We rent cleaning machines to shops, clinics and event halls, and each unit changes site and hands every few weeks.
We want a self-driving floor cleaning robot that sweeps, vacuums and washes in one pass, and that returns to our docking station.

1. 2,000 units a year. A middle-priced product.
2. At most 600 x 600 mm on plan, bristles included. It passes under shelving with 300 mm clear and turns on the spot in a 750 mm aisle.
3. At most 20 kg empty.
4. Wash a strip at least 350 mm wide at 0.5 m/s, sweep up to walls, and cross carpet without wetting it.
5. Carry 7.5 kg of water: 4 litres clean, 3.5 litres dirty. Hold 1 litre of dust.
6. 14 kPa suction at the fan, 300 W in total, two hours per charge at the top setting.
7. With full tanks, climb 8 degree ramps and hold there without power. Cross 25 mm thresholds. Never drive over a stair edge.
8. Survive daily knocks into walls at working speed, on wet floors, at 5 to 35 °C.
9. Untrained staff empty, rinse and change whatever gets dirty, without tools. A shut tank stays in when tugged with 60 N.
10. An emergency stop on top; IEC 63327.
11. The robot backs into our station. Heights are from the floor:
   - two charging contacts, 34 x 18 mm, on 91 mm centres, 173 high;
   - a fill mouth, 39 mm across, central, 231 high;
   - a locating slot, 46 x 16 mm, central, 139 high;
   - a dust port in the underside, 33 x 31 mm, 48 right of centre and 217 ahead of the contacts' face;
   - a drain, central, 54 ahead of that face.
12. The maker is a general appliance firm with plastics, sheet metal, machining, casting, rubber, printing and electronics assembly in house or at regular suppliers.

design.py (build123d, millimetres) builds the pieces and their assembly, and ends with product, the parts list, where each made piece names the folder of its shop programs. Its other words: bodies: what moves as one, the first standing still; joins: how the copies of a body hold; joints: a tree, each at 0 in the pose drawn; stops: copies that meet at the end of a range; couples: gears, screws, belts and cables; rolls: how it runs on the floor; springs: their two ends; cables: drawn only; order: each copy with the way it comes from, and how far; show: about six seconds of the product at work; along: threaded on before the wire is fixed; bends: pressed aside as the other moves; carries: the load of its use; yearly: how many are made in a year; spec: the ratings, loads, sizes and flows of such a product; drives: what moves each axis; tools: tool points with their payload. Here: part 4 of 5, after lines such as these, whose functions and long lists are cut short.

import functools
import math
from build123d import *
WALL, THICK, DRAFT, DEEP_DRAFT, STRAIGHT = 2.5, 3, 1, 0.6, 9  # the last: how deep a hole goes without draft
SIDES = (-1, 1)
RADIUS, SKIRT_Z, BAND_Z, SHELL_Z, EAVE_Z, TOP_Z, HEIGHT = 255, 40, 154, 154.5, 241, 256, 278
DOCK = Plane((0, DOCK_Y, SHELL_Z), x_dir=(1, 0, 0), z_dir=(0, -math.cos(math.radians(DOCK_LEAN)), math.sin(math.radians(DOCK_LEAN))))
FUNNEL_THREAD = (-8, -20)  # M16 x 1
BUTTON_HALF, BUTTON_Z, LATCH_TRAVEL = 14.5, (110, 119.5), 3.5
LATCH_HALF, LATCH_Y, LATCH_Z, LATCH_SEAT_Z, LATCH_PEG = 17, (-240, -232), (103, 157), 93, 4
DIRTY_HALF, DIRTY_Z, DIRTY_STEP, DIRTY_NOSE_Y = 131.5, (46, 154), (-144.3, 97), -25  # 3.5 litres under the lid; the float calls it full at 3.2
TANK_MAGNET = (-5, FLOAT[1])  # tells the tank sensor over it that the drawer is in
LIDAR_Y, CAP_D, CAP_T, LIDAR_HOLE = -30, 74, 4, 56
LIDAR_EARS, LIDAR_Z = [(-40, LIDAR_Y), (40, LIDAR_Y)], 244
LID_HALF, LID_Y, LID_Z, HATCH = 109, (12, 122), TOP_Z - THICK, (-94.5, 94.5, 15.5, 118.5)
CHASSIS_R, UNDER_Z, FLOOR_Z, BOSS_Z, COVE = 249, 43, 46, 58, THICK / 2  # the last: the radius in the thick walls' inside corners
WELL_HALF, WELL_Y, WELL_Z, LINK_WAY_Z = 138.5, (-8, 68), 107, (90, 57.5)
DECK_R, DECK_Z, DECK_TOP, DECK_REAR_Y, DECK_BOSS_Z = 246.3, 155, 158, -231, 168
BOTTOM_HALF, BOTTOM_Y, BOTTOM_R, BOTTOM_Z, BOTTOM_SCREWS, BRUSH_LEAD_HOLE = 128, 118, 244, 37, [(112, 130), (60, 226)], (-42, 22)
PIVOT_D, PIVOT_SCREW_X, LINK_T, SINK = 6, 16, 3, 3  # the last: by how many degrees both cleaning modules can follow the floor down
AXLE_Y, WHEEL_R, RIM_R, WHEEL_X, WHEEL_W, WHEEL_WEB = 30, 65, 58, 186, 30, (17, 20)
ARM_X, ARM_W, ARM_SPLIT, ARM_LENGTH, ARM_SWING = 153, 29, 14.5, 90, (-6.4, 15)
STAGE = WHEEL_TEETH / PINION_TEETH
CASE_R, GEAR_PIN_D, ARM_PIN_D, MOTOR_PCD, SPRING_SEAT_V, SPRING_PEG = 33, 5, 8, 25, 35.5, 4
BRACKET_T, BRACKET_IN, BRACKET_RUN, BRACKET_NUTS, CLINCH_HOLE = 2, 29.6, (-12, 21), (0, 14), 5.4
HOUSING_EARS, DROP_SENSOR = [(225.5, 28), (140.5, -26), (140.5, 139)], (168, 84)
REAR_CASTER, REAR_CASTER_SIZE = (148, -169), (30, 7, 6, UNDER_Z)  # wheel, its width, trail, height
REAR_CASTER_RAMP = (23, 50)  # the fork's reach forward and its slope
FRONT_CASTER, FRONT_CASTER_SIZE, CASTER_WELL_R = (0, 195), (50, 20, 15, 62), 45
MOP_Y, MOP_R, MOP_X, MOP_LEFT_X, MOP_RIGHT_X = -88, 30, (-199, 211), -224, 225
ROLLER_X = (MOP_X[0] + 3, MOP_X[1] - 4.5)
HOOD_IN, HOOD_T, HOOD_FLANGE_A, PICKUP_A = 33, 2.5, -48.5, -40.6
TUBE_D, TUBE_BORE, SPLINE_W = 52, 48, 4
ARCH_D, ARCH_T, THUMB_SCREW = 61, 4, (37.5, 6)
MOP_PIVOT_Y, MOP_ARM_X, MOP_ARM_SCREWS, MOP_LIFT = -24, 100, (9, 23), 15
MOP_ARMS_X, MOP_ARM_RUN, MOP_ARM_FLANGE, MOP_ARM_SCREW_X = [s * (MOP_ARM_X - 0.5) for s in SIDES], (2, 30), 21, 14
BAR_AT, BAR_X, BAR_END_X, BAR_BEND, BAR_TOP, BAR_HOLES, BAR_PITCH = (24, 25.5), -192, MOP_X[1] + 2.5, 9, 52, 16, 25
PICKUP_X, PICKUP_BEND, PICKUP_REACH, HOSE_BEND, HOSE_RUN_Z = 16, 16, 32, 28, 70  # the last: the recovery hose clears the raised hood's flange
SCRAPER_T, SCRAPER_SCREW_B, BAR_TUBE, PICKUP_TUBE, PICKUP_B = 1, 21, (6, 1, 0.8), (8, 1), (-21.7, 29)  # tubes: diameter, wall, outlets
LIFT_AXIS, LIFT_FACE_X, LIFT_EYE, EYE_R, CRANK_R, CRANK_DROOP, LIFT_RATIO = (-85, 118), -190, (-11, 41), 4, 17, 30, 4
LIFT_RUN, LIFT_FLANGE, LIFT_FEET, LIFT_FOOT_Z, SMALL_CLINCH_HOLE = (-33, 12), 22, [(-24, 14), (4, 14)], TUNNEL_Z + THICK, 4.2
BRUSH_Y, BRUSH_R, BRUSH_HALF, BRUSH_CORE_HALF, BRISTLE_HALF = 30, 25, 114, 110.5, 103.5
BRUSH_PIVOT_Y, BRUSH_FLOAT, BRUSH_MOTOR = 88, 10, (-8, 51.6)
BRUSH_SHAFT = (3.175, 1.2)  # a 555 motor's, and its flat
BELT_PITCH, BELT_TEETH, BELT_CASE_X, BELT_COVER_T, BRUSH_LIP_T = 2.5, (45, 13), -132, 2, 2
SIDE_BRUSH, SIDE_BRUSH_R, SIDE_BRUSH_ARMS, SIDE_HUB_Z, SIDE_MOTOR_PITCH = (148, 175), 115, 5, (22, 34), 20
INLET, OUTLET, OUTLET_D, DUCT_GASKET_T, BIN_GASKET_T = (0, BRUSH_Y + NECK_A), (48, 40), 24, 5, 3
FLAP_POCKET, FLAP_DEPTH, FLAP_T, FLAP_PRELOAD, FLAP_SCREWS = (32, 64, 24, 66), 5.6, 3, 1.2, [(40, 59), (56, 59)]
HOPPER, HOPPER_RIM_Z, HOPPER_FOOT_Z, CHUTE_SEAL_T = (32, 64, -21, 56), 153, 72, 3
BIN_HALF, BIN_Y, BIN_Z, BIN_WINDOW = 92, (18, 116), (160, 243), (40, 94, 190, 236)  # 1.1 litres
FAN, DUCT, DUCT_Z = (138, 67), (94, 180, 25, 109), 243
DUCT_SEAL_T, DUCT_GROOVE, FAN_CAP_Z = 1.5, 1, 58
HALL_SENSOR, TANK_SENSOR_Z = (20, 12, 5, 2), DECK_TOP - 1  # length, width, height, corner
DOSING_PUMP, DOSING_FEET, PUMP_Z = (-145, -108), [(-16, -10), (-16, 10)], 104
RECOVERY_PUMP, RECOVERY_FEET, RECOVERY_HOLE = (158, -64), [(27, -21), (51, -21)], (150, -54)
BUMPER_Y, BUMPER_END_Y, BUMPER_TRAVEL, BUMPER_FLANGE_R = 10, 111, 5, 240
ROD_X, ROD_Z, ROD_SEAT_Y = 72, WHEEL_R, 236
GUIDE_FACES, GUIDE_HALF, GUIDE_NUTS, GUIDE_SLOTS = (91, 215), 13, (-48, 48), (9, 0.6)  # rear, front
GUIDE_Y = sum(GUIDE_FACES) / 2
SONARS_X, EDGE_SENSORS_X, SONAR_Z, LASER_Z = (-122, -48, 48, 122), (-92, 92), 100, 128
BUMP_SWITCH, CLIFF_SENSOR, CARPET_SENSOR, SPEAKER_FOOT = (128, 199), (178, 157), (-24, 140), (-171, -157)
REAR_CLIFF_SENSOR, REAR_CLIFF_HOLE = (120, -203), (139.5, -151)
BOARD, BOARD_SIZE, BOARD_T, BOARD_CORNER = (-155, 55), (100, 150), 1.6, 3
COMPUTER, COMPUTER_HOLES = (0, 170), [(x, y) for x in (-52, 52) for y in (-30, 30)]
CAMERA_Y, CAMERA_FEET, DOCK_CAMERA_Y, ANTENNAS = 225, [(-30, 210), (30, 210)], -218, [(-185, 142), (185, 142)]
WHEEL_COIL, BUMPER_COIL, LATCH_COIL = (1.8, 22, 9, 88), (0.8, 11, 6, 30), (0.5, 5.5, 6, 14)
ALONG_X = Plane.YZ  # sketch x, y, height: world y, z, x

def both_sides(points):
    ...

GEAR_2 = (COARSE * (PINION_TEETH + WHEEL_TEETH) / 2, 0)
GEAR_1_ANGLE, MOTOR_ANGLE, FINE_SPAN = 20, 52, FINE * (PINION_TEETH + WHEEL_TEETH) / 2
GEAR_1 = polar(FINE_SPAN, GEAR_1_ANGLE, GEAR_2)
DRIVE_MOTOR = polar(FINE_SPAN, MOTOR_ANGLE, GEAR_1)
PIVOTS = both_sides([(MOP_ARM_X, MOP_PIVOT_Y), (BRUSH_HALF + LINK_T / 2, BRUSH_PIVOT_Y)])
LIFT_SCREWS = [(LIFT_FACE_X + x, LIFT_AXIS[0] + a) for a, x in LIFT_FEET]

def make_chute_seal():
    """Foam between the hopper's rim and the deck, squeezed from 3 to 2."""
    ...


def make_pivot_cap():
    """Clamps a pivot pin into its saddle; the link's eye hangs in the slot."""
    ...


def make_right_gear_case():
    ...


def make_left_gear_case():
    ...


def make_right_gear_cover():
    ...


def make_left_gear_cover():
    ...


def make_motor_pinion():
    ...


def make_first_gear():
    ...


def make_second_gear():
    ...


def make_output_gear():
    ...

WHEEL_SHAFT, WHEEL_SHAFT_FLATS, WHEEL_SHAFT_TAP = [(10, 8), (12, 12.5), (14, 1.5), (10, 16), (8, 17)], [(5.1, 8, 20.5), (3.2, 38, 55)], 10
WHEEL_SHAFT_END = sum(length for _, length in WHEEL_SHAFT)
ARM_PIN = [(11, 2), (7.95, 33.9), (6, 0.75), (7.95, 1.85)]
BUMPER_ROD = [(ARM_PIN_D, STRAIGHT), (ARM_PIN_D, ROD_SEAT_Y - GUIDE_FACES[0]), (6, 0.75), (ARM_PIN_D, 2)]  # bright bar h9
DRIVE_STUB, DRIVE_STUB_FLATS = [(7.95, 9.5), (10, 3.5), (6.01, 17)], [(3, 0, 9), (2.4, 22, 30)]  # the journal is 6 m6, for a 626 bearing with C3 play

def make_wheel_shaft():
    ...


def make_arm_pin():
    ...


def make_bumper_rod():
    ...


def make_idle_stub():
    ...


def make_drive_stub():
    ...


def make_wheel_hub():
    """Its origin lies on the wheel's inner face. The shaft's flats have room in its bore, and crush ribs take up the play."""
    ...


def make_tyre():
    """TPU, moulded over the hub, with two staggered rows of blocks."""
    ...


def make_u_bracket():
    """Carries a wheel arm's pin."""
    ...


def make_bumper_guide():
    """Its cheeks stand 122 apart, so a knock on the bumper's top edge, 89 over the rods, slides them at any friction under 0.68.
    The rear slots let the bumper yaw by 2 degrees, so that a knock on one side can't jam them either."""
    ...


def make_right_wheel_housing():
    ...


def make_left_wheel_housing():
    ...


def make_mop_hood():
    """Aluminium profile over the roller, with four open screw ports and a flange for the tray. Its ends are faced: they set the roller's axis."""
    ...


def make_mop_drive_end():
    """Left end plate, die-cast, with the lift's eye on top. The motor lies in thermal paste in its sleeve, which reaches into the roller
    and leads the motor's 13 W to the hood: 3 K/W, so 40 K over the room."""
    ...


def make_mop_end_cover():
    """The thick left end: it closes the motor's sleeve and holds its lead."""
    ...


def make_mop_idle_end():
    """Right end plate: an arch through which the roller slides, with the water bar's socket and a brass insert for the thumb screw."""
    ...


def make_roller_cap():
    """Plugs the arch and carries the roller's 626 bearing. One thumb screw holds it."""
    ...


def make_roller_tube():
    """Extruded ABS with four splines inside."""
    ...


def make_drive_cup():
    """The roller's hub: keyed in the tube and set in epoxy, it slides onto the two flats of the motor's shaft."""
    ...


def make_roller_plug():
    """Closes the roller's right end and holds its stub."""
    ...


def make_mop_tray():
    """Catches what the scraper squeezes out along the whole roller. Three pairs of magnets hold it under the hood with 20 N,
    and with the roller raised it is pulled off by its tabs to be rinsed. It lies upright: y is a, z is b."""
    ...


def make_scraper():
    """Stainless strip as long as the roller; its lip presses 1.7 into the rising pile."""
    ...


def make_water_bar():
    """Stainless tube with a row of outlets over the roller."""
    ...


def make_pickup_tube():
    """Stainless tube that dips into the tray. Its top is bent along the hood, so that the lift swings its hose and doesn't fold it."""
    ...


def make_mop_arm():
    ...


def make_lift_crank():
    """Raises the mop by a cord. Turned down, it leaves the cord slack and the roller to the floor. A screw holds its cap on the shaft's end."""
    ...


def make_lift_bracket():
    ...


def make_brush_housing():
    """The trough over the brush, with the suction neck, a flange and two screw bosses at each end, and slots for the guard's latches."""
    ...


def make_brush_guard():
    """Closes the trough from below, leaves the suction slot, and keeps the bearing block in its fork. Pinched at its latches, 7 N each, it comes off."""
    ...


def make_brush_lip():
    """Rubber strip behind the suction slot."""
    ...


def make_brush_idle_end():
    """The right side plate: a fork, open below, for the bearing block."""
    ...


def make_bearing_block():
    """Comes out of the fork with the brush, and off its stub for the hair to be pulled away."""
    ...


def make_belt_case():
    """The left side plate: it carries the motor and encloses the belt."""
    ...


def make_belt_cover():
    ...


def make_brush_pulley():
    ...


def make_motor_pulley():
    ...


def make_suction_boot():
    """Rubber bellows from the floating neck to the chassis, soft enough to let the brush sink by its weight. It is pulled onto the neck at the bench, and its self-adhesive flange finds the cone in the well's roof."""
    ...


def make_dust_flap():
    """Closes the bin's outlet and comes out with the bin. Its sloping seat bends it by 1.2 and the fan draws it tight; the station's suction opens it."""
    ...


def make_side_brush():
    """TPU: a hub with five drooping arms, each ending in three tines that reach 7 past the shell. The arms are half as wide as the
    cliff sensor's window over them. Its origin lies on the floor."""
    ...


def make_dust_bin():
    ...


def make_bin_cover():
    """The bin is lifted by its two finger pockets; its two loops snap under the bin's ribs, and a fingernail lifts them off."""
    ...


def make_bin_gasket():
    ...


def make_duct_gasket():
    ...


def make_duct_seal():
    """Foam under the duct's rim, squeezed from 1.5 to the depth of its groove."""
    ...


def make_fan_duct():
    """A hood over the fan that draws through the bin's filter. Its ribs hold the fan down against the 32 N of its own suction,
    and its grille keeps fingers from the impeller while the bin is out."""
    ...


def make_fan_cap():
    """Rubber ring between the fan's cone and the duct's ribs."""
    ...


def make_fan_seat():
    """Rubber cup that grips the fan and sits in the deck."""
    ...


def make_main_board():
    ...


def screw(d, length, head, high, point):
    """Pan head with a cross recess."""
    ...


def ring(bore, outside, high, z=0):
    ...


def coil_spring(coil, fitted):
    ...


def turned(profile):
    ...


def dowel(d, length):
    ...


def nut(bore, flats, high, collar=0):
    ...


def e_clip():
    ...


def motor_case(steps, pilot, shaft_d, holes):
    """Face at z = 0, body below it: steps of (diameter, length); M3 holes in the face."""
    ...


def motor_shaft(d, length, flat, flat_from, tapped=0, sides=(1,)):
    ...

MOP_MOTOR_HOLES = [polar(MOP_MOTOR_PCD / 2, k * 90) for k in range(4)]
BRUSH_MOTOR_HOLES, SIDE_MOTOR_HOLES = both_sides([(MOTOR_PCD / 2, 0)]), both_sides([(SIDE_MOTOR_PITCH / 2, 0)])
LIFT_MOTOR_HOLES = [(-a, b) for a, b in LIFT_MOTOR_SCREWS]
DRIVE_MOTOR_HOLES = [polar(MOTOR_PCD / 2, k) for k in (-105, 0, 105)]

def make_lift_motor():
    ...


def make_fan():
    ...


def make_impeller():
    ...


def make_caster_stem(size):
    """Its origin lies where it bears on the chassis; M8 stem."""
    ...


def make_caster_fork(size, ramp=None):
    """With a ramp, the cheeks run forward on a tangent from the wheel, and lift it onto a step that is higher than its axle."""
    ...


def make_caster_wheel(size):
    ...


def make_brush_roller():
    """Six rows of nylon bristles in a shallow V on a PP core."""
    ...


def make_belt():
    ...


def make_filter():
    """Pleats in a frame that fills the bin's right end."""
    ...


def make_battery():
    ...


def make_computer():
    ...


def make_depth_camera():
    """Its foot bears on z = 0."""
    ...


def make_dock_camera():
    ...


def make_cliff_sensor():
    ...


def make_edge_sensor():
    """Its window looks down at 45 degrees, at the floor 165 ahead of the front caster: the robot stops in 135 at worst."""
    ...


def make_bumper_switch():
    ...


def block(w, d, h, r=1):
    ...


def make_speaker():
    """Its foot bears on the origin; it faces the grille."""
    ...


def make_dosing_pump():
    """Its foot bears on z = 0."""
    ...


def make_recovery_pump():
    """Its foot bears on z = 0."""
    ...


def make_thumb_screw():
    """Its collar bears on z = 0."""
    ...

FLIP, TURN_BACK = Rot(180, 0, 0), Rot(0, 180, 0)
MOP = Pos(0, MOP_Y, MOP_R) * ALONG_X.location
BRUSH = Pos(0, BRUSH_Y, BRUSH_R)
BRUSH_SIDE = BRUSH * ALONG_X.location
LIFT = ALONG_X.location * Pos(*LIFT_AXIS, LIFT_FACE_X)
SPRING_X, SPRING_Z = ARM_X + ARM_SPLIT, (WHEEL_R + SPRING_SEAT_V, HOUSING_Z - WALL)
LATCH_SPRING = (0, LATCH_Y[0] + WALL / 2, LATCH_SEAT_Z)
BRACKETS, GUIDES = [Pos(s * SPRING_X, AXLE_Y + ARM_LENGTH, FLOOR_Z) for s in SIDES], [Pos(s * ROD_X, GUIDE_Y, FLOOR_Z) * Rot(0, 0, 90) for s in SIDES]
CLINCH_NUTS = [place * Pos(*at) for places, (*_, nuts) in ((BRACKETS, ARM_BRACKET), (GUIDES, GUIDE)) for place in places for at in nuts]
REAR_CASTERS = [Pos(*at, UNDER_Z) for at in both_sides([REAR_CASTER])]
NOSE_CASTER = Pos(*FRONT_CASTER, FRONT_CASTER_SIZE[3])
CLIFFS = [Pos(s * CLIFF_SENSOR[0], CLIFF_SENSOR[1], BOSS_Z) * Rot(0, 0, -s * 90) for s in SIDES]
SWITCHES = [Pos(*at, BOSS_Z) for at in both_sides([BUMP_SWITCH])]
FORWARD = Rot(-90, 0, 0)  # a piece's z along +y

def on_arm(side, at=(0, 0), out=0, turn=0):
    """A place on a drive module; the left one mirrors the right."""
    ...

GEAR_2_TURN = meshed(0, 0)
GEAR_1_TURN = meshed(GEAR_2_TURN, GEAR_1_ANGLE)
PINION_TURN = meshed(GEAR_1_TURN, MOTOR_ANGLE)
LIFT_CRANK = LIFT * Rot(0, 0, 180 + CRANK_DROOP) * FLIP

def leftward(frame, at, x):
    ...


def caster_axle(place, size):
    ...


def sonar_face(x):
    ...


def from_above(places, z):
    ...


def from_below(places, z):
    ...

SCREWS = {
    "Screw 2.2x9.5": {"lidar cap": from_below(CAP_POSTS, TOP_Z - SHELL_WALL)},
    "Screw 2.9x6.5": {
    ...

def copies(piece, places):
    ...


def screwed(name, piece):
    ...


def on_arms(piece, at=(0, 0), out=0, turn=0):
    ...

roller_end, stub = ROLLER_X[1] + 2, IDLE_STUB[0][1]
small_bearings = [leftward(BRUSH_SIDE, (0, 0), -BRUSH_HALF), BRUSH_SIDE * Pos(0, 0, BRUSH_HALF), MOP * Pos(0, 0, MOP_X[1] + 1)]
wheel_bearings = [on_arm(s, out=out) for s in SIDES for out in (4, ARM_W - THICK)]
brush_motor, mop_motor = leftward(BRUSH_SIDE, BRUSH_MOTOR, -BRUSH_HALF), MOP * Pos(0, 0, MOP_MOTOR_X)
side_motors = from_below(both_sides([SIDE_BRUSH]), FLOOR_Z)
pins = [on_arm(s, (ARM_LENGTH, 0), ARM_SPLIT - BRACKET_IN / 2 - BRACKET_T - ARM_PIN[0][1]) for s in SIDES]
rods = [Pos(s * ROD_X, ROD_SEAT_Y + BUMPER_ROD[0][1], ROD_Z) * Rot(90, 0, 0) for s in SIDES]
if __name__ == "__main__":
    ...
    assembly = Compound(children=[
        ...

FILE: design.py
        Pos(*TANK_MAGNET, TANK_SENSOR_Z) * block(*HALL_SENSOR),  # Tank sensor-1
        Pos(*DOSING_PUMP, PUMP_Z) * make_dosing_pump(),  # Dosing pump-1
        Pos(*RECOVERY_PUMP, PUMP_Z) * make_recovery_pump(),  # Recovery pump-1

        on_arm(-1) * make_left_gear_case(),  # Left gear case-1
        on_arm(1) * make_right_gear_case(),  # Right gear case-1
        on_arm(-1) * make_left_gear_cover(),  # Left gear cover-1
        on_arm(1) * make_right_gear_cover(),  # Right gear cover-1
        *on_arms(motor_case([(42, 28), (40, 9), (33, 14)], (16, 2), 4, DRIVE_MOTOR_HOLES), DRIVE_MOTOR, 0, MOTOR_ANGLE),  # Drive motor
        *on_arms(motor_shaft(4, 9.5, 1.5, 3.5), DRIVE_MOTOR, 0, PINION_TURN),  # Drive rotor
        *on_arms(make_motor_pinion(), DRIVE_MOTOR, 3.5, PINION_TURN),  # Motor pinion
        *on_arms(make_first_gear(), GEAR_1, 3.7, GEAR_1_TURN),  # First gear
        *on_arms(make_second_gear(), GEAR_2, 10, GEAR_2_TURN),  # Second gear
        *on_arms(make_output_gear(), out=16.5),  # Output gear
        *copies(dowel(GEAR_PIN_D, 24), [on_arm(s, at, out) for s in SIDES for at, out in ((GEAR_1, 1), (GEAR_2, 3.4))]),  # Gear pin
        *on_arms(make_wheel_shaft(), out=4),  # Wheel shaft
        *copies(ring(10, 15.1, 8), wheel_bearings),  # Wheel bearing inner
        *copies(ring(15.7, 26, 8), wheel_bearings),  # Wheel bearing outer
        *on_arms(turned([(5, 3.5), (6.5, 0), (9.5, 0), (9.5, 5), (8, 5), (8, 1.5), (7, 1.5), (6, 4.5), (5, 4.5)]), out=36),  # Wheel seal
        *on_arms(make_wheel_hub(), out=WHEEL_X - ARM_X),  # Wheel hub
        *on_arms(make_tyre(), out=WHEEL_X - ARM_X),  # Tyre
        *on_arms(ring(4.3, 9, 0.8), out=59),  # Washer M4
        *copies(make_u_bracket(), BRACKETS),  # U bracket
        *copies(make_bumper_guide(), GUIDES),  # Bumper guide
        *copies(turned([(2, -0.9), (2.7, -0.9), (2.7, 0), (3.95, 0), (3.95, 2), (2, 2)]), [place * Pos(0, 0, BRACKET_T) for place in CLINCH_NUTS]),  # Clinch nut
        *copies(make_arm_pin(), pins),  # Arm pin
        *copies(e_clip(), [p * Pos(0, 0, ARM_PIN[0][1] + ARM_PIN[1][1]) * Rot(0, 0, 90) for p in pins] + [p * Pos(0, 0, BUMPER_ROD[0][1] + BUMPER_ROD[1][1]) * Rot(0, 0, 180) for p in rods]),  # E clip
        *copies(coil_spring(WHEEL_COIL, SPRING_Z[1] - SPRING_Z[0]), from_above(both_sides([(SPRING_X, AXLE_Y)]), SPRING_Z[0])),  # Wheel spring
        *copies(turned([(0, 0), (5.8, 0), (6.25, -1), (6.25, -8), (5, -34, 3), (0, -34)]), from_above(both_sides([(SPRING_X, AXLE_Y)]), SPRING_Z[1])),  # Travel stop
        *copies(block(12, 18, 8), from_below(both_sides([DROP_SENSOR]), SPRING_Z[1])),  # Drop sensor
        Pos() * make_left_wheel_housing(),  # Left wheel housing-1
        Pos() * make_right_wheel_housing(),  # Right wheel housing-1

        NOSE_CASTER * make_caster_stem(FRONT_CASTER_SIZE),  # Front caster stem-1
        NOSE_CASTER * make_caster_fork(FRONT_CASTER_SIZE),  # Front caster fork-1
        caster_axle(NOSE_CASTER, FRONT_CASTER_SIZE) * make_caster_wheel(FRONT_CASTER_SIZE),  # Front caster wheel-1
        *copies(make_caster_stem(REAR_CASTER_SIZE), REAR_CASTERS),  # Rear caster stem
        *copies(make_caster_fork(REAR_CASTER_SIZE, REAR_CASTER_RAMP), REAR_CASTERS),  # Rear caster fork
        *copies(make_caster_wheel(REAR_CASTER_SIZE), [caster_axle(place, REAR_CASTER_SIZE) for place in REAR_CASTERS]),  # Rear caster wheel
        *copies(nut(8, 13, 6.8, 2.4), [place * Pos(0, 0, THICK) for place in REAR_CASTERS + [NOSE_CASTER]]),  # Nut M8

        MOP * make_mop_hood(),  # Mop hood-1
        MOP * make_mop_drive_end(),  # Mop drive end-1
        MOP * make_mop_end_cover(),  # Mop end cover-1
        MOP * make_mop_idle_end(),  # Mop idle end-1
        MOP * Pos(*THUMB_SCREW, MOP_X[1] + ARCH_T) * ring(3, 4, 4, -4),  # Thread insert-1
        MOP * make_roller_cap(),  # Roller cap-1
        *copies(make_thumb_screw(), [MOP * Pos(*THUMB_SCREW, MOP_X[1] + ARCH_T + 2)] + from_below(both_sides([SIDE_BRUSH]), SIDE_HUB_Z[0])),  # Thumb screw
        Pos(0, MOP_Y, MOP_R) * make_mop_tray(),  # Mop tray-1
        MOP * make_scraper(),  # Scraper-1
        MOP * make_water_bar(),  # Water bar-1
        MOP * Pos(*BAR_AT, BAR_END_X - 8) * dowel(4.5, 8),  # Bar plug-1
        Pos(PICKUP_X, MOP_Y + PICKUP_A, MOP_R) * make_pickup_tube(),  # Pickup tube-1
        Pos(PICKUP_X, MOP_Y + PICKUP_A, MOP_R + PICKUP_B[0]) * turned([(0, -2.2), (5.5, -2.2, 3), (5.5, 16), (3.9, 16), (3.9, 11), (5, 11), (5, -1.7, 2.5), (0, -1.7)]),  # Strainer-1
        *copies(make_mop_arm(), [MOP * Pos(0, 0, x) for x in MOP_ARMS_X]),  # Mop arm
        mop_motor * motor_case([(36, 34), (35.5, 48)], (12, 2), 8, MOP_MOTOR_HOLES),  # Mop motor-1
        mop_motor * motor_shaft(8, 22, 3, 9, sides=SIDES),  # Mop motor output-1
        mop_motor * turned([(4, 5.5), (5.5, 3), (8, 3), (8, 7), (6.8, 7), (6.8, 4.4), (6, 4.4), (5, 6.5), (4, 6.5)]),  # Mop seal-1
        mop_motor * Pos(0, 0, 16) * make_drive_cup(),  # Drive cup-1
        MOP * make_roller_tube(),  # Roller tube-1
        MOP * ring(TUBE_D, 2 * MOP_R, ROLLER_X[1] - ROLLER_X[0], ROLLER_X[0]),  # Roller sleeve-1
        MOP * Pos(0, 0, ROLLER_X[1]) * make_roller_plug(),  # Roller plug-1
        *copies(make_idle_stub(), [BRUSH_SIDE * Pos(0, 0, BRUSH_CORE_HALF - stub), MOP * Pos(0, 0, roller_end - stub)]),  # Idle stub
        LIFT * make_lift_bracket(),  # Lift bracket-1
        *copies(turned([(1.5, -0.9), (2.1, -0.9), (2.1, 0), (3.15, 0), (3.15, 1.5), (1.5, 1.5)]), from_above(LIFT_SCREWS, LIFT_FOOT_Z + BRACKET_T)),  # Small clinch nut
        LIFT * TURN_BACK * make_lift_motor(),  # Lift motor-1
        LIFT_CRANK * motor_shaft(6, 16, 2.5, 7.5, 7),  # Lift motor output-1
        LIFT_CRANK * Pos(0, 0, 8) * make_lift_crank(),  # Lift crank-1
        *copies(make_pivot_cap(), from_above(PIVOTS, UNDER_Z)),  # Pivot cap
        *copies(dowel(PIVOT_D, 20), [Pos(x - 10, y, UNDER_Z) * ALONG_X.location for x, y in PIVOTS]),  # Pivot pin

        BRUSH * make_brush_housing(),  # Brush housing-1
        BRUSH * make_brush_guard(),  # Brush guard-1
        BRUSH * Pos(0, -17.7, 1 - BRUSH_R) * make_brush_lip(),  # Brush lip-1
        BRUSH_SIDE * make_belt_case(),  # Belt case-1
        BRUSH_SIDE * Pos(0, 0, BELT_CASE_X - BELT_COVER_T) * make_belt_cover(),  # Belt cover-1
        BRUSH_SIDE * make_brush_idle_end(),  # Brush idle end-1
        BRUSH_SIDE * make_bearing_block(),  # Bearing block-1
        BRUSH_SIDE * make_brush_roller(),  # Brush roller-1
        leftward(BRUSH_SIDE, (0, 0), DRIVE_STUB[0][1] - BRUSH_CORE_HALF) * make_drive_stub(),  # Drive stub-1
        leftward(BRUSH_SIDE, (0, 0), -BRUSH_HALF - 9) * make_brush_pulley(),  # Brush pulley-1
        brush_motor * motor_case([(36, 52), (34, 5)], (13, 2.5), BRUSH_SHAFT[0], BRUSH_MOTOR_HOLES),  # Brush motor-1
        brush_motor * motor_shaft(BRUSH_SHAFT[0], 16.5, BRUSH_SHAFT[1], 8),  # Brush rotor-1
        brush_motor * Pos(0, 0, 8) * make_motor_pulley(),  # Motor pulley-1
        BRUSH_SIDE * Pos(0, 0, -BRUSH_HALF - 15.5) * make_belt(),  # Belt-1
        *copies(ring(6, 10.2, 6), small_bearings),  # Small bearing inner
        *copies(ring(10.8, 19, 6), small_bearings),  # Small bearing outer
        Pos(*INLET) * make_suction_boot(),  # Suction boot-1
        Pos(*BRUSH_LEAD_HOLE, WELL_Z + THICK) * turned([(1.5, 1.5), (9, 1.5), (9, 0), (7.15, 0), (7.15, -THICK), (8.5, -THICK), (7, -5), (5, -5), (5, 0.5), (1.5, 0.5)]),  # Lead grommet-1
        *copies(motor_case([(32, 24), (28, 36)], (12, 2.5), 6, SIDE_MOTOR_HOLES), side_motors),  # Side motor
        *copies(motor_shaft(6, 21, 2.5, 9, 7), side_motors),  # Side motor output
        *copies(make_side_brush(), [Pos(*at) * Rot(0, 0, 54) for at in both_sides([SIDE_BRUSH])]),  # Side brush

        Pos() * make_dust_bin(),  # Dust bin-1
        Pos() * make_bin_cover(),  # Bin cover-1
        Pos(0, 0, BIN_Z[0] + FLAP_DEPTH - FLAP_T) * make_dust_flap(),  # Dust flap-1
        Pos(0, 0, DECK_Z - CHUTE_SEAL_T) * make_chute_seal(),  # Chute seal-1
        Pos() * make_filter(),  # Filter-1
        Pos(0, 0, DECK_TOP) * make_bin_gasket(),  # Bin gasket-1
        Pos() * make_fan_duct(),  # Fan duct-1
        Pos(DUCT[0], 0, DECK_TOP) * Rot(0, DRAFT, 0) * ALONG_X.location * Pos(0, 0, -DUCT_GASKET_T) * make_duct_gasket(),  # Duct gasket-1
        Pos(0, 0, DECK_TOP - DUCT_GROOVE) * make_duct_seal(),  # Duct seal-1
        Pos(*FAN, DECK_TOP) * make_fan_seat(),  # Fan seat-1
        Pos(*FAN, DECK_TOP + THICK) * make_fan_cap(),  # Fan cap-1
        Pos(*FAN, DECK_TOP + THICK) * make_fan(),  # Fan-1
        Pos(*FAN, DECK_TOP + THICK) * make_impeller(),  # Impeller-1

        *copies(make_bumper_rod(), rods),  # Bumper rod
        *copies(coil_spring(BUMPER_COIL, ROD_SEAT_Y - GUIDE_FACES[1]), [Pos(s * ROD_X, GUIDE_FACES[1], ROD_Z) * FORWARD for s in SIDES]),  # Bumper spring
        *copies(make_bumper_switch(), SWITCHES),  # Bumper switch
        *copies(turned([(0, -14), (8, -14), (8, -0.6), (7.4, 0), (6, 0), (5.6, -0.5), (0, -0.5)]),
                [Pos(x, sonar_face(x), SONAR_Z) * FORWARD for x in SONARS_X] + from_below([CARPET_SENSOR], UNDER_Z)),  # Ultrasonic sensor
        Pos(0, RADIUS + BUMPER_Y - 17, LASER_Z) * FORWARD * block(50, 14, 14, 2),  # Line laser-1
        *copies(make_edge_sensor(), [Pos(x, sonar_face(x), SONAR_Z) * FORWARD for x in EDGE_SENSORS_X]),  # Edge sensor
        *copies(make_cliff_sensor(), CLIFFS),  # Cliff sensor
        *copies(block(18, 10, 3), from_below(both_sides([REAR_CLIFF_SENSOR]), UNDER_Z)),  # Rear cliff sensor
        Pos(*SPEAKER_FOOT, BOSS_Z) * make_speaker(),  # Speaker-1
        Pos() * make_battery(),  # Battery-1
        Pos(*BOARD, DECK_BOSS_Z) * make_main_board(),  # Main board-1
        Pos(*COMPUTER, DECK_BOSS_Z) * make_computer(),  # Computer-1
        Pos(0, CAMERA_Y, DECK_BOSS_Z) * make_depth_camera(),  # Depth camera-1
        Pos(0, DOCK_CAMERA_Y - 14, DECK_BOSS_Z) * Rot(0, 0, 180) * make_dock_camera(),  # Dock camera-1
        *copies(turned([(0, -THICK), (3, -THICK), (3, 0), (5, 0), (5, 14), (3.6, 72, 2), (0, 72)]), from_above(ANTENNAS, DECK_TOP)),  # Antenna

        *screwed("Screw 2.2x9.5", screw(2.2, 9.5, 4.2, 1.8, True)),  # Screw 2.2x9.5
        *screwed("Screw 2.9x6.5", screw(2.9, 6.5, 5.5, 2.4, True)),  # Screw 2.9x6.5
        *screwed("Screw 2.9x9.5", screw(2.9, 9.5, 5.5, 2.4, True)),  # Screw 2.9x9.5
        *screwed("Screw 2.9x13", screw(2.9, 13, 5.5, 2.4, True)),  # Screw 2.9x13
        *screwed("Screw 3.5x13", screw(3.5, 13, 6.6, 2.9, True)),  # Screw 3.5x13
        *screwed("Screw M3x6", screw(3, 6, 5.6, 2.4, False)),  # Screw M3x6
        *screwed("Screw M3x8", screw(3, 8, 5.6, 2.4, False)),  # Screw M3x8
        *screwed("Screw M4x8", screw(4, 8, 8, 3.1, False)),  # Screw M4x8
    ])


# ======== The product

HANDS = (("left", -1, 1), ("right", 1, 2))  # name, side, its copy's number in each pair
BLACK, GREY, DARK, SILVER, WHITE, STEEL = "#101012 plastic", "#77797c plastic", "#2c2d30 plastic", "#c9cccd paint", "#ecebe4 plastic", "stainless steel"
UP, DOWN, AHEAD, BEHIND, RIGHT, LEFT = [0, 0, 1], [0, 0, -1], [0, 1, 0], [0, -1, 0], [1, 0, 0], [-1, 0, 0]
OUT_OF_DOCK, INTO_DOCK = list(DOCK.z_dir), list(-DOCK.z_dir)

MADE = {
    "PC-ABS V0": {"Chassis": DARK, "Deck": GREY, "Contact panel": DARK},
    "PC-ABS": {"Upper shell": BLACK, "Lid": BLACK, "Lidar cap": BLACK, "Fill funnel": "#1c1c1f plastic"},
    "ABS": {"Left panel": SILVER, "Right panel": SILVER, "Roller hatch": SILVER, "Bumper": SILVER, "Tank fascia": SILVER, "Dock pad": DARK, "Grip cup": "#202124 plastic", "Tank tongue": DARK,
            "Dirty tub": "#6d7378 plastic", "Dirty top": "#6d7378 plastic", "Left wheel housing": DARK, "Right wheel housing": DARK, "Fan duct": BLACK, "Mop tray": "#1d1e20 plastic",
            "Mop end cover": BLACK, "Roller tube": GREY, "Roller plug": GREY, "Brush housing": GREY, "Brush guard": DARK, "Bottom cover": DARK},
    "PP": {"Clean tub": "#cfe3ee plastic", "Clean top": "#cfe3ee plastic", "Bin cover": GREY, "Tank lid": GREY},
    "PC": {"Dust bin": "clear", "Belt cover": "clear", "Infrared window": "#1a1216 plastic", "Camera pane": "#17181c plastic"},  # the dark grades pass infrared
    "acrylic": {"Dock pane": "#30322e smoked clear"},
    "PA6-GF30": {"Left gear case": BLACK, "Right gear case": BLACK, "Left gear cover": BLACK, "Right gear cover": BLACK, "Wheel hub": GREY, "Second gear": "#d8cfb4 plastic", "Roller cap": BLACK,
                 "Mop idle end": BLACK, "Belt case": DARK, "Brush idle end": DARK, "Bearing block": GREY, "Pivot cap": BLACK, "Drive cup": BLACK, "Motor pinion": "#d8cfb4 plastic"},
    "acetal (POM)": {"First gear": WHITE, "Output gear": WHITE, "Lift crank": WHITE, "Brush pulley": WHITE, "Motor pulley": WHITE, "Tank latch": "#d0d2d2 plastic"},
    "TPU": {"Tyre": "#2a2a2a rubber", "Side brush": "#242424 rubber"},
    "rubber EPDM": {"Suction boot": "black rubber", "Fan seat": "black rubber", "Fan cap": "black rubber", "Dust flap": "black rubber", "Brush lip": "black rubber"},
    "foam": {"Duct gasket": "#303030 rubber", "Duct seal": "#303030 rubber", "Bin gasket": "#303030 rubber", "Chute seal": "#303030 rubber"},
    "stainless steel 303": {"Wheel shaft": STEEL, "Arm pin": STEEL, "Bumper rod": STEEL, "Idle stub": STEEL, "Drive stub": STEEL},
    "stainless steel 304": {"U bracket": STEEL, "Bumper guide": STEEL, "Mop arm": STEEL, "Lift bracket": STEEL, "Scraper": STEEL, "Water bar": STEEL, "Pickup tube": STEEL},
    "spring steel": {"Wheel spring": "zinc steel", "Bumper spring": "zinc steel"},
    "stainless spring steel 301": {"Latch spring": STEEL},
    "aluminium 6063-T6": {"Mop hood": "black anodised aluminium"},
    "aluminium A380": {"Mop drive end": "#101012 paint"},
    "brass C260": {"Charging pad": "nickel"},
    "FR4": {"Main board": "#1c6b38 plastic"},
}


def unit(name, finish, grams, material=None, **more):
    return {"bought": name, "finish": finish, "grams": grams, **({"material": material} if material else {}), **more}


def tapped(holes, z0=0, z1=-6):
    return [{"male": False, "d": 3, "pitch": 0.5, "from": [x, y, z0], "to": [x, y, z1]} for x, y in holes]


def thread(male, d, pitch, z0, z1):
    return [{"male": male, "d": d, "pitch": pitch, "from": [0, 0, z0], "to": [0, 0, z1]}]


def pair(name, fixed, moving, grams, finish, holes=(), end=None):
    """A motor as its case and its output."""
    return {fixed: unit(name, finish, grams[0], "steel", threads=tapped(holes)),
            moving: unit(name, STEEL, grams[1], "steel", **({"threads": tapped([(0, 0)], end, end - 7)} if end else {}))}


def caster(name, size, grams, more=""):
    sold = f"swivel castor {size[0]} x {size[1]} with M8 x 12 stem{more}"
    return {f"{name} stem": unit(sold, "zinc steel", grams[0], "steel", threads=thread(True, 8, 1.25, 0, 12)),
            f"{name} fork": unit(sold, "blackened steel", grams[1], "steel"), f"{name} wheel": unit(sold, "#8c8e90 plastic", grams[2], "PA6")}


BOUGHT = {
    **pair("brushless motor 42 mm 24 V 35 W, 4000 rpm, with Hall sensors, driver and a 24 V spring brake of 0.14 N m", "Drive motor", "Drive rotor", (428, 2), "#b8bbbf paint", DRIVE_MOTOR_HOLES),
    **pair("brushless planetary gear motor 36 mm 24 V 40 W, 12:1, 330 rpm, 8 mm shaft with two flats, with driver", "Mop motor", "Mop motor output", (368, 12), "#b8bbbf paint", MOP_MOTOR_HOLES),
    **pair("DC motor 555 24 V 40 W, 4500 rpm", "Brush motor", "Brush rotor", (228, 2), "#b8bbbf paint", BRUSH_MOTOR_HOLES),
    **pair("DC gear motor 32 mm 24 V 5 W, 40:1, 150 rpm", "Side motor", "Side motor output", (155, 7), "#b8bbbf paint", SIDE_MOTOR_HOLES, 21),
    **pair("worm gear motor 370 24 V 3 W, 200:1, self-locking, with a Hall angle sensor on its output", "Lift motor", "Lift motor output", (169, 6), "#b8bbbf paint", LIFT_MOTOR_HOLES, 16),
    "Fan": unit("brushless vacuum motor with fan, 64 mm, 24 V 180 W, 14 kPa, with driver", GREY, 230, "PA6-GF30"),
    "Impeller": unit("brushless vacuum motor with fan, 64 mm, 24 V 180 W, 14 kPa, with driver", "aluminium", 40, "aluminium"),
    "Lidar": unit("360 degree lidar 30 m, 5 V 2 W, with its motor", BLACK, 130, "PC"),
    "Lidar head": unit("360 degree lidar 30 m, 5 V 2 W, with its motor", "#2a1512 plastic", 55, "PC"),
    **caster("Front caster", FRONT_CASTER_SIZE, (35, 60, 40)),
    **caster("Rear caster", REAR_CASTER_SIZE, (14, 30, 6), " and threshold ramp"),
    "Battery": unit("LiFePO4 battery pack 7S 22.4 V 24 Ah with protection board, thermistor and SMBus gauge", "#1f55b5 plastic", 4600, "ABS"),
    "Computer": unit("navigation computer module 12 V 10 W with heat sink, Wi-Fi and LTE", "#2b2f33 paint", 240, "aluminium"),
    "Depth camera": unit("depth camera 90 x 25, USB 5 V 2 W, on its bracket", "#a9adb2 paint", 95, "aluminium"),
    "Dock camera": unit("docking camera module, USB 5 V 0.5 W", BLACK, 14, "PC"),
    "Line laser": unit("line laser obstacle sensor 5 V 1 W", "#201014 plastic", 16, "PC"),
    "Ultrasonic sensor": unit("ultrasonic sensor 16 mm 5 V 0.1 W", BLACK, 6, "PBT-GF30"),
    "Cliff sensor": unit("infrared cliff sensor 5 V 0.1 W", BLACK, 4, "PC"),
    "Rear cliff sensor": unit("flat infrared cliff sensor 5 V 0.1 W, self-adhesive", BLACK, 2, "PC"),
    "Edge sensor": unit("time-of-flight distance sensor 16 mm with angled window, 5 V 0.1 W, switching output", "#201014 plastic", 5, "PC"),
    "Drop sensor": unit("infrared wheel drop sensor 5 V 0.1 W", BLACK, 3, "PC"),
    "Bumper switch": unit("slotted optical sensor 5 V 0.1 W", BLACK, 3, "PC"),
    "Infrared receiver": unit("infrared docking receiver 5 V 0.05 W", BLACK, 2, "PC"),
    "Level probe": unit("capacitive water level probe 10 mm, 5 V 0.05 W", BLACK, 5, "PP"),
    "Float sensor": unit("Hall sensor 5 V 0.05 W", BLACK, 2, "ABS"),
    "Tank sensor": unit("Hall sensor 5 V 0.05 W, open collector, on without a magnet", BLACK, 2, "ABS"),
    "Speaker": unit("speaker 34 mm 8 ohm 2 W with foot", BLACK, 24, "ABS"),
    "Antenna": unit("stub antenna with adhesive foot, Wi-Fi or LTE", BLACK, 9, "ABS"),
    "Stop button": unit("emergency stop button 16 mm, latching, 2 NC, 24 V 3 A", "#c8201a plastic", 28, "PC", threads=thread(True, 16, 1, 0, -12)),
    "Start button": unit("push button 16 mm 24 V 1 A", STEEL, 14, "stainless steel", threads=thread(True, 16, 1, 0, -12)),
    "Button nut": unit("panel nut M16 x 1", "zinc steel", 3, "brass", threads=thread(False, 16, 1, 0, 3)),
    "Dosing pump": unit("solenoid dosing pump 24 V 5 W with foot", "#3a3c40 plastic", 80, "PA6-GF30"),

    "Recovery pump": unit("diaphragm pump 24 V 10 W, 1.5 l/min, with foot", "#d9d9d2 plastic", 190, "PA6-GF30"),
    "Fill valve": unit("self-closing water coupling M16 x 1", "#232326 plastic", 9, "acetal", threads=thread(True, 16, 1, 0, -22)),
    "Drain valve": unit("sprung drain valve 14 mm, for solvent cement", WHITE, 6, "ABS"),
    "Float": unit("magnet float on its stem", WHITE, 8, "ABS"),
    "Strainer": unit("push-on suction strainer for 8 mm tube, mesh 0.4", WHITE, 1, "PP"),
    "Inlet elbow": unit("bulkhead elbow M16 x 1 for 8 mm hose", WHITE, 6, "acetal", threads=thread(True, 16, 1, 0, 9)),
    "Inlet valve": unit("duckbill valve with grommet 8 x 14", "black rubber", 2, "rubber EPDM"),
    "Relief valve": unit("pressure and vacuum relief valve 30 mbar, bore 9, for solvent cement", WHITE, 4, "ABS"),
    "Vent membrane": unit("self-adhesive vent 28 mm, a water-tight membrane on a polyester backing", WHITE, 0.2, "PET"),
    "Lid ring": {"bought": "ORING 145x3", "finish": "#b5442c rubber"},
    "Lead grommet": unit("slit cable grommet 3 x 14", "black rubber", 1, "rubber EPDM"),
    "Thumb screw": unit("knurled thumb screw DIN 464 M3 x 8", "blackened steel", 3, "stainless steel", threads=thread(True, 3, 0.5, 0, -8)),
    "Thread insert": {"bought": "INSERT M3x4"},
    "Grommet": unit("tank grommet 10 x 14", "black rubber", 1, "rubber EPDM"),
    "Bar plug": unit("silicone plug 4.5 x 8", "#b5442c rubber", 0.2, "silicone"),
    "Hole plug": unit("hole plug 9.5", "black rubber", 0.5, "rubber EPDM"),
    "Travel stop": unit("rubber buffer 12 x 34", "black rubber", 4, "rubber NR"),
    "Wheel seal": unit("shaft seal 10 x 19 x 5", "black rubber", 2, "rubber NBR"),
    "Mop seal": unit("shaft seal 8 x 16 x 4", "black rubber", 1, "rubber NBR"),
    "Filter": unit("pleated filter H13 in a frame with a foam rim", WHITE, 30, "PP"),
    "Roller sleeve": unit("microfibre roller sleeve 52 x 60", "#4b4c50 fabric", 70, "felt"),
    "Brush roller": unit("tufted brush roller 50 x 221, nylon on a PP core with an 8 mm bore with two flats", "#3b3547 plastic", 135, "PP"),
    "Belt": unit("toothed belt T2.5 x 180, 6 wide", "black rubber", 2, "rubber CR"),
    # the bearings are bought sealed, the small ones with C3 play
    **{f"{name} bearing {half}": {"bought": f"BEARING {size}"} for name, size in (("Wheel", 6000), ("Small", 626)) for half in ("inner", "outer")},
    "Gear pin": {"bought": "ISO2338 5x24"}, "Pivot pin": {"bought": "ISO2338 6x20"}, "E clip": {"bought": "DIN6799 6"},
    **{name: {"bought": f"CLINCH {size}", "material": "stainless steel 420", "finish": STEEL} for name, size in (("Clinch nut", "M4"), ("Small clinch nut", "M3"))},  # hardened, for stainless sheet
    "Nut M8": {"bought": "ISO7040 M8"}, "Magnet": {"bought": "MAGNET 6x3"}, "Washer M4": {"bought": "ISO7089 M4"},
    # the machine screws are bought with a locking patch
    **{name: {"bought": ("ISO7045 " if "M" in name else "TAPPING ") + name.split()[1], "finish": STEEL} for name in SCREWS},
}

PIECES = {name: {"folder": name.lower().replace(" ", "_"), "material": material, "finish": finish} for material, group in MADE.items() for name, finish in group.items()} | BOUGHT
PIECES["Fill funnel"]["threads"] = thread(False, 16, 1, *FUNNEL_THREAD)
PIECES["Wheel shaft"]["threads"] = thread(False, 4, 0.7, WHEEL_SHAFT_END, WHEEL_SHAFT_END - WHEEL_SHAFT_TAP)


def each(piece, *numbers):
    """Copies of a piece: those numbers, or with a range all of them."""
    return [f"{piece}-{n}" for some in numbers for n in (some if isinstance(some, range) else [some])]


def ones(*pieces):
    return [f"{piece}-1" for piece in pieces]


def every(piece, count):
    return each(piece, range(1, count + 1))


def screws(*groups):
    found = []
    for name, sets in SCREWS.items():
        first = 1
        for group, places in sets.items():
            found += each(name, range(first, first + len(places))) if group in groups else []
            first += len(places)
    return found


BODIES, JOINS, JOINTS, COUPLES, DRIVES, STOPS, SPRINGS = {"frame": ones("Chassis")}, [], [], [], [], [], []


def join(kind, *pairs):
    JOINS.extend([a if "-" in a else a + "-1", b if "-" in b else b + "-1", kind] for a, b in pairs)


def joint(name, on, members, at, axis, kind="hinge", **more):
    """A body and the joint that carries it share a name."""
    BODIES[name] = members
    JOINTS.append({"name": name, "type": kind, "on": on, "moves": name, "at": list(at), "axis": axis, **more})


def drive(name, fixed, moving, rated, peak, rpm, **more):
    DRIVES.append({"joint": name, "by": [fixed, moving], "rated": rated, "peak": peak, "speed": round(6 * rpm, 1), **more})


def put(members, way=None, travel=40, **more):
    members = [members] if isinstance(members, str) else members
    return {"put": [m if "-" in m or "@" in m else m + "-1" for m in members], **({"from": way, "travel": travel} if way else {}), **more}


def fasten(group, way, travel=20):
    return put(screws(group), way, travel)


def built(name, steps, way, travel):
    """Steps that build a group aside, and the step that brings it in."""
    return [{"group": name, "steps": steps}, put("@" + name, way, travel)]


# ---- Drive modules: 13:44 three times, 38.8:1, greased; 0.084 N m at the motor and 80% through the gears give 2.6 N m at the wheel, and 3730 rpm at 22.4 V give 96
MODULES = []
for hand, side, n in HANDS:
    Hand, outward, inward = hand.capitalize(), [side, 0, 0], [-side, 0, 0]
    case, cover, own = f"{Hand} gear case-1", f"{Hand} gear cover-1", lambda piece: f"{piece}-{n}"
    inner, outer, gear_pins = (each(piece, 2 * n - 1, 2 * n) for piece in ("Wheel bearing inner", "Wheel bearing outer", "Gear pin"))
    arm, wheel = f"{hand} arm", f"{hand} wheel"
    point = lambda at, out=ARM_SPLIT: on_arm(side, at, out).position
    joint(arm, "frame", [case, cover, own("Drive motor"), own("Wheel seal"), *outer, *gear_pins, *screws(f"{hand} case", f"{hand} motor")], point((ARM_LENGTH, 0)), RIGHT, range=list(ARM_SWING), lifted=True)
    joint(wheel, arm, [*map(own, ("Wheel shaft", "Output gear", "Wheel hub", "Tyre", "Washer M4")), *inner, *screws(wheel)], point((0, 0)), LEFT)
    joint(f"{hand} second gear", arm, [own("Second gear")], point(GEAR_2, 17), LEFT)
    joint(f"{hand} first gear", arm, [own("First gear")], point(GEAR_1, 10), LEFT)
    joint(f"{hand} rotor", arm, [own("Drive rotor"), own("Motor pinion")], point(DRIVE_MOTOR, 0), LEFT)
    train = [(wheel, "Output gear"), (f"{hand} second gear", "Second gear"), (f"{hand} first gear", "First gear"), (f"{hand} rotor", "Motor pinion")]
    COUPLES += [{"follows": b, "drive": a, "ratio": -STAGE, "between": [own(gear_b), own(gear_a)]} for (a, gear_a), (b, gear_b) in zip(train, train[1:])]
    drive(wheel, own("Drive motor"), own("Drive rotor"), 2.4, 5, 88, brake=True)
    STOPS += [{"joint": arm, "at": ARM_SWING[1], "between": [case, own("U bracket")]}, {"joint": arm, "at": ARM_SWING[0], "between": [case, own("Travel stop")]}]
    SPRINGS.append({"copy": own("Wheel spring"), "from": [arm, [side * SPRING_X, AXLE_Y, SPRING_Z[0]]], "to": ["frame", [side * SPRING_X, AXLE_Y, SPRING_Z[1]]]})
    join("press", (outer[0], case), (outer[1], cover), (own("Wheel seal"), cover), (own("Motor pinion"), own("Drive rotor")), (own("Output gear"), own("Wheel shaft")),
         (own("Travel stop"), f"{Hand} wheel housing"), *[(ring_, own("Wheel shaft")) for ring_ in inner])
    join("overmould", (own("Tyre"), own("Wheel hub")))
    join("glue", (own("Drop sensor"), f"{Hand} wheel housing"))
    MODULES += built(f"{hand} drive", [
        put(case), put([own("Drive motor"), own("Drive rotor")], inward), fasten(f"{hand} motor", outward), put(own("Motor pinion"), outward),
        put(gear_pins, outward), put(own("First gear"), outward), put(own("Second gear"), outward),
        # the gear and both bearings are pressed onto the shaft at the bench, on an anvil
        *built(f"{hand} axle", [put(own("Wheel shaft")), put(own("Output gear"), inward), put([inner[0], outer[0]], inward), put([inner[1], outer[1]], outward)], outward, 40),
        *built(f"{hand} cover", [put(cover), put(own("Wheel seal"), outward)], outward, 60), fasten(f"{hand} case", outward),
        *built(f"{hand} bracket", [put(own("U bracket")), put(each("Clinch nut", 2 * n - 1, 2 * n), UP, 10)], DOWN, 40), put(own("Arm pin"), inward, 50), put(own("E clip"), AHEAD, 20),
        *built(f"{hand} tyre", [put(own("Wheel hub")), put(own("Tyre"), in_place="poured")], outward, 40),  # the tyre is injection moulded onto the hub
        put(own("Washer M4"), outward, 15), fasten(wheel, outward)], UP, 170)
    MODULES += [put(own("Wheel spring"), UP, 20), *built(f"{hand} housing", [put(f"{Hand} wheel housing"), put([own("Travel stop"), own("Drop sensor")], DOWN, 110)], UP, 120)]
join("press", *[(f"Clinch nut-{k + 1}", (every("U bracket", 2) + every("Bumper guide", 2))[k // 2]) for k in range(8)])

# ---- Casters
for name, piece, n, place, size in [("front", "Front caster", 1, NOSE_CASTER, FRONT_CASTER_SIZE)] + [(f"{hand} rear", "Rear caster", n, REAR_CASTERS[n - 1], REAR_CASTER_SIZE) for hand, _, n in HANDS]:
    joint(f"{name} swivel", "frame", each(f"{piece} fork", n), (place * Pos(0, 0, -5)).position, UP)
    joint(f"{name} caster", f"{name} swivel", each(f"{piece} wheel", n), caster_axle(place, size).position, LEFT)
    MODULES.append(put([f"{piece} {part}-{n}" for part in ("stem", "fork", "wheel")], DOWN, 50))

# ---- Mop: the worm gearmotor's 0.5 N m, through the crank and its cord, give 2 N m at the pivot and raise the roller 17 mm.
# With the hatch off and the thumb screw out, the cap and the roller slide out to the right.
joint("roller lift", "frame", ones("Mop hood", "Mop drive end", "Mop end cover", "Mop idle end", "Thread insert", "Roller cap", "Thumb screw", "Mop tray", "Scraper", "Water bar", "Bar plug", "Pickup tube",
                                   "Strainer", "Mop motor", "Mop seal") + every("Mop arm", 2) + each("Magnet", range(9, 15))
      + ["Small bearing outer-3"] + screws("mop arms", "scraper", "mop drive end", "mop idle end", "mop motor"), (0, MOP_PIVOT_Y, UNDER_Z), LEFT, range=[-SINK, MOP_LIFT])
joint("roller", "roller lift", ones("Mop motor output", "Drive cup", "Roller tube", "Roller sleeve", "Roller plug") + ["Idle stub-2", "Small bearing inner-3"], MOP.position, LEFT)
joint("lift crank", "frame", ones("Lift motor output", "Lift crank") + screws("lift crank"), LIFT.position, LEFT)
COUPLES.append({"follows": "lift crank", "drive": "roller lift", "ratio": LIFT_RATIO, "cable": True})
drive("roller", "Mop motor-1", "Mop motor output-1", 0.8, 2, 300)
drive("roller lift", "Lift motor-1", "Lift motor output-1", 2, 2.8, 4.2)
join("press", ("Mop seal", "Mop drive end"), ("Small bearing outer-3", "Roller cap"), ("Idle stub-2", "Roller plug"), ("Bar plug", "Water bar"), ("Thread insert", "Mop idle end"), ("Strainer", "Pickup tube"),
     *[(n, "Lift bracket") for n in every("Small clinch nut", 2)])
join("glue", ("Drive cup", "Roller tube"), ("Roller sleeve", "Roller tube"), ("Roller plug", "Roller tube"), ("Pickup tube", "Mop hood"),
     *[(f"Magnet-{first + k}", piece) for first, count, piece in ((9, 3, "Mop tray"), (12, 3, "Mop hood"), (15, 2, "Roller hatch"), (17, 2, "Right panel")) for k in range(count)])
join("magnet", *[(f"Magnet-{a}", f"Magnet-{b}") for a, b in ((9, 12), (10, 13), (11, 14), (15, 17), (16, 18))])

# ---- Brushes, fan and lidar
# With the guard unclipped, the brush and its bearing block slide 10 off the drive stub and drop out.
joint("brush float", "frame", ones("Brush housing", "Brush guard", "Brush lip", "Belt case", "Belt cover", "Brush idle end", "Bearing block", "Brush motor", "Belt") + every("Small bearing outer", 2)
      + screws("belt case", "brush end", "belt cover", "brush motor"), (0, BRUSH_PIVOT_Y, UNDER_Z), LEFT, range=[-SINK, BRUSH_FLOAT], lifted=True)
joint("main brush", "brush float", ones("Brush roller", "Drive stub", "Idle stub", "Brush pulley") + every("Small bearing inner", 2), BRUSH.position, RIGHT)
joint("brush rotor", "brush float", ones("Brush rotor", "Motor pulley"), leftward(BRUSH_SIDE, BRUSH_MOTOR, -BRUSH_HALF).position, RIGHT)
COUPLES.append({"follows": "brush rotor", "drive": "main brush", "between": ones("Motor pulley", "Brush pulley"), "belt": "Belt-1"})
STOPS += [{"joint": "brush float", "at": -SINK, "between": ["Belt case-1", "Pivot cap-3"]}, {"joint": "brush float", "at": BRUSH_FLOAT, "between": ones("Belt case", "Chassis")}]
drive("main brush", "Brush motor-1", "Brush rotor-1", 0.27, 0.7, 1200)
join("press", ("Idle stub", "Brush roller"), ("Brush pulley", "Drive stub"), ("Motor pulley", "Brush rotor"), ("Small bearing inner-1", "Drive stub"),
     ("Small bearing outer-1", "Belt case"), ("Small bearing outer-2", "Bearing block"), ("Fan seat", "Deck"), ("Fan", "Fan seat"), ("Lead grommet", "Chassis"))
join("snap", ("Brush guard", "Brush housing"), ("Bin cover", "Dust bin"))
join("glue", ("Brush lip", "Brush guard"), ("Suction boot", "Chassis"), ("Bin gasket", "Deck"), ("Duct gasket", "Fan duct"), ("Duct seal", "Deck"), ("Chute seal", "Deck"), ("Fan cap", "Fan"))
for hand, side, n in HANDS:
    joint(f"{hand} side brush", "frame", [f"Side motor output-{n}", f"Side brush-{n}", f"Thumb screw-{n + 1}"], (side * SIDE_BRUSH[0], SIDE_BRUSH[1], FLOOR_Z), [0, 0, side])
    drive(f"{hand} side brush", f"Side motor-{n}", f"Side motor output-{n}", 0.2, 0.5, 140)
joint("fan", "frame", ones("Impeller"), (*FAN, DECK_TOP + 33), UP)
joint("lidar", "frame", ones("Lidar head"), (0, LIDAR_Y, LIDAR_Z), UP)
drive("fan", "Fan-1", "Impeller-1", 0.025, 0.04, 55000)
drive("lidar", "Lidar-1", "Lidar head-1", 0.004, 0.01, 600)

# ---- What a hand or an obstacle moves
# the bumper also yaws 2 degrees in its guides' slots
joint("bumper", "frame", ones("Bumper", "Line laser") + every("Bumper rod", 2) + every("Ultrasonic sensor", 4) + every("Edge sensor", 2) + each("E clip", 3, 4), (0, GUIDE_Y, ROD_Z), BEHIND, "slide", range=[0, BUMPER_TRAVEL])
joint("lid", "frame", ones("Lid") + every("Magnet", 4), (0, sum(LID_Y) / 2, LID_Z), UP, "slide", range=[0, 130], loose=True)
joint("bin", "frame", ones("Dust bin", "Bin cover", "Filter", "Dust flap") + screws("flap"), (0, sum(BIN_Y) / 2, BIN_Z[0]), UP, "slide", range=[0, 100], after={"lid": 130}, loose=True)  # it stands on the deck's ribs, and is lifted out by hand
joint("drawer", "frame", ones("Dirty tub", "Dirty top", "Tank fascia", "Dock pad", "Grip cup", "Tank tongue", "Tank lid", "Lid ring", "Vent membrane", "Inlet valve", "Drain valve", "Float") + ["Magnet-19"], (0, -190, DIRTY_Z[0]), BEHIND, "slide",
      range=[0, 260], after={"latch": LATCH_TRAVEL}, comes_out=True)
joint("latch", "drawer", ones("Tank latch"), (0, LATCH_SPRING[1], 130), DOWN, "slide", range=[0, LATCH_TRAVEL])
STOPS += [{"joint": "bumper", "at": 0, "between": ["E clip-3", "Bumper guide-1"]}, {"joint": "bumper", "at": BUMPER_TRAVEL, "between": ones("Bumper", "Chassis")},
          {"joint": "lid", "at": 0, "between": ones("Lid", "Upper shell")}, {"joint": "bin", "at": 0, "between": ones("Dust bin", "Deck")},
          *[{"joint": "latch", "at": at, "between": ones("Tank latch", "Tank fascia")} for at in (0, LATCH_TRAVEL)]]
SPRINGS += [{"copy": f"Bumper spring-{n}", "from": ["frame", [side * ROD_X, GUIDE_FACES[1], ROD_Z]], "to": ["bumper", [side * ROD_X, ROD_SEAT_Y, ROD_Z]]} for _, side, n in HANDS]
SPRINGS.append({"copy": "Latch spring-1", "from": ["drawer", list(LATCH_SPRING)], "to": ["latch", [*LATCH_SPRING[:2], LATCH_Z[0]]]})
join("glue", *[(piece, "Bumper") for piece in every("Ultrasonic sensor", 4) + every("Edge sensor", 2) + ["Line laser"]],
     *[(piece, "Chassis") for piece in every("Rear cliff sensor", 2) + ["Ultrasonic sensor-5", "Relief valve"]])
join("press", *[(pin, "Bumper") for pin in every("Bumper rod", 2)], *[(g, "Clean top") for g in every("Grommet", 2)], ("Level probe", "Grommet-2"), *[(p, "Upper shell") for p in every("Hole plug", 4)])
join("press", ("Inlet valve", "Dirty top"), ("Lid ring", "Dirty top"))
join("snap", *[(p, "Contact panel") for p in every("Charging pad", 2)])
join("glue", ("Drain valve", "Dirty tub"), ("Vent membrane", "Dirty top"), *[(a, "Deck") for a in every("Antenna", 2)], *[(f"Magnet-{n}", "Lid" if n <= 4 else "Upper shell") for n in range(1, 9)])
# hot-plate welds on the tanks, ultrasonic welds on the fascia's unpainted back
join("weld", ("Dirty top", "Dirty tub"), ("Clean top", "Clean tub"), ("Tank fascia", "Dirty top"), ("Grip cup", "Tank fascia"), ("Tank tongue", "Tank fascia"))
join("glue", ("Dock pad", "Tank fascia"), ("Float", "Dirty top"), ("Float sensor", "Deck"), ("Magnet-19", "Dirty top"), ("Tank sensor", "Deck"), ("Dock pane", "Contact panel"), ("Fill funnel", "Upper shell"),
     ("Camera pane", "Upper shell"), *[pair_ for n in (1, 2) for pair_ in ((f"Infrared window-{n}", "Upper shell"), (f"Infrared receiver-{n}", f"Infrared window-{n}"))])

ORDER = [
    put("Chassis"), put(every("Cliff sensor", 2) + every("Bumper switch", 2) + ["Speaker", "Ultrasonic sensor-5", "Relief valve"], UP), fasten("sensors", UP), put(every("Rear cliff sensor", 2), DOWN),
    *MODULES, put(every("Nut M8", 3), UP), fasten("drive modules", DOWN), fasten("wheel housings", DOWN),
    *[put([f"Side motor-{n}", f"Side motor output-{n}"], UP, 80) for n in (1, 2)], fasten("side motors", DOWN),
    *built("lift", [put("Lift bracket"), put(every("Small clinch nut", 2), UP, 10), put(ones("Lift motor", "Lift motor output"), RIGHT), fasten("lift motor", LEFT)], UP, 60), fasten("lift bracket", DOWN),
    put(["Dosing pump", "Recovery pump"], UP, 60), fasten("pumps", UP),
    *built("brush module", [
        put("Brush housing"), put("Suction boot", UP),
        *built("belt side", [put("Belt case"), put(["Small bearing inner-1", "Small bearing outer-1"], RIGHT), put("Drive stub", RIGHT)], LEFT, 40), fasten("belt case", LEFT),
        put("Brush idle end", RIGHT), fasten("brush end", RIGHT),
        put(ones("Brush motor", "Brush rotor"), path=[[18, 0, 0], [0, 0, 60]]), fasten("brush motor", LEFT), put(["Brush pulley", "Motor pulley"], LEFT), put("Belt", in_place="wound"),  # it slips over the pulleys with the motor slack
        put("Belt cover", LEFT), fasten("belt cover", LEFT), put("Pivot pin-3", LEFT), put("Pivot pin-4", RIGHT)], DOWN, 120),
    put(each("Pivot cap", 3, 4), DOWN), fasten("brush pivots", DOWN), put("Lead grommet", UP),
    *built("mop module", [
        put("Mop hood"), put(each("Magnet", range(12, 15)), DOWN, 15), put("Water bar", DOWN, 80), put("Bar plug", RIGHT, 15), put("Scraper", path=[[0, 10, 0], [0, 0, -70]]), fasten("scraper", BEHIND), put(every("Mop arm", 2), UP), fasten("mop arms", UP),
        *built("roller drive", [
            put("Mop drive end"), put("Mop seal", RIGHT), put(ones("Mop motor", "Mop motor output"), LEFT, 120), fasten("mop motor", RIGHT)], LEFT, 130),
        put("Mop end cover", LEFT), fasten("mop drive end", LEFT),
        *built("roller end", [put("Mop idle end"), put("Thread insert", RIGHT, 15)], RIGHT, 30), fasten("mop idle end", RIGHT),
        put("Pickup tube", UP, 80), put("Strainer", DOWN), put("Pivot pin-1", LEFT), put("Pivot pin-2", RIGHT)], DOWN, 130),
    put(each("Pivot cap", 1, 2), DOWN), fasten("mop pivots", DOWN), put("Lift crank", LEFT, 30), fasten("lift crank", LEFT),
    *[step for n in (3, 4) for step in built(f"guide {n - 2}", [put(f"Bumper guide-{n - 2}"), put(each("Clinch nut", 2 * n - 1, 2 * n), UP, 10)], UP, 40)], fasten("bumper guides", DOWN),
    *built("front", [put("Bumper"), put(every("Bumper rod", 2) + every("Ultrasonic sensor", 4) + every("Edge sensor", 2) + ["Line laser-1"], BEHIND), put(every("Bumper spring", 2), BEHIND, 160)], AHEAD, 190),
    put(each("E clip", 3, 4), UP, 20), put("Battery", path=[[0, 0, 120]]), fasten("battery", UP),
    *built("upper deck", [put("Deck"), put(["Chute seal", "Inlet elbow"], DOWN), put("Button nut-3", UP), put("Fan seat", UP),
                          put(ones("Fan", "Impeller"), UP), put(["Fan cap", "Duct seal"], UP, 80), *built("duct", [put("Fan duct"), put("Duct gasket", LEFT)], UP, 90), fasten("duct", DOWN)], UP, 130),
    fasten("deck", UP, 110), put(["Main board", "Computer", "Depth camera", "Dock camera", "Bin gasket", "Float sensor", "Tank sensor", *every("Antenna", 2)], UP), fasten("electrics", UP),
    *built("dirty tank", [
        put("Dirty tub"), put("Drain valve", UP), *built("tank top", [put("Dirty top"), put("Float", DOWN, 60), put(["Vent membrane", "Magnet-19"], UP), put("Inlet valve", AHEAD)], UP, 60),
        *built("tank plug", [put("Tank lid"), put("Lid ring", DOWN, 15)], UP, 30),
        *built("fascia", [put("Tank fascia"), put("Grip cup", AHEAD), put(["Dock pad", "Tank tongue"], BEHIND), *built("catch", [put("Tank latch"), put("Latch spring", DOWN, 15)], AHEAD, 30)], BEHIND, 60)], BEHIND, 240),
    *built("contacts", [put("Contact panel"), put(every("Charging pad", 2) + ["Dock pane-1"], OUT_OF_DOCK, 20)], BEHIND, 50), fasten("contact panel", UP),
    *built("clean tank", [put("Clean tub"), put("Clean top", UP), put("Grommet", BEHIND), put("Grommet-2", UP), put("Level probe", UP, 90)], UP, 60), fasten("clean tank", UP),
    put("Left panel", LEFT, 100), *built("right side", [put("Right panel"), put(each("Magnet", 17, 18), RIGHT)], RIGHT, 100), fasten("side panels", DOWN),
    *built("dust", [put("Dust bin"), put("Dust flap", DOWN), fasten("flap", DOWN), put("Filter", UP, 90), put("Bin cover", UP)], UP, 100),
    *built("top", [
        put("Upper shell"), put("Fill funnel", OUT_OF_DOCK), put("Camera pane", AHEAD), put(every("Infrared window", 2), INTO_DOCK, 15), put(every("Infrared receiver", 2), INTO_DOCK, 15),
        put(["Lidar cap", "Stop button", "Start button", *each("Magnet", range(5, 9))], UP, 60), fasten("lidar cap", DOWN), put(every("Button nut", 2), DOWN),
        put(ones("Lidar", "Lidar head"), DOWN, 60), fasten("lidar", DOWN)], UP, 110),
    fasten("upper shell", UP, 100), put(every("Hole plug", 4), UP), put("Fill valve", OUT_OF_DOCK, 50), *built("hatch", [put("Lid"), put(every("Magnet", 4), DOWN, 15)], UP, 30),
    put("Bottom cover", DOWN, 70), fasten("bottom cover", DOWN), put(every("Side brush", 2), DOWN), put(each("Thumb screw", 2, 3), DOWN, 15),
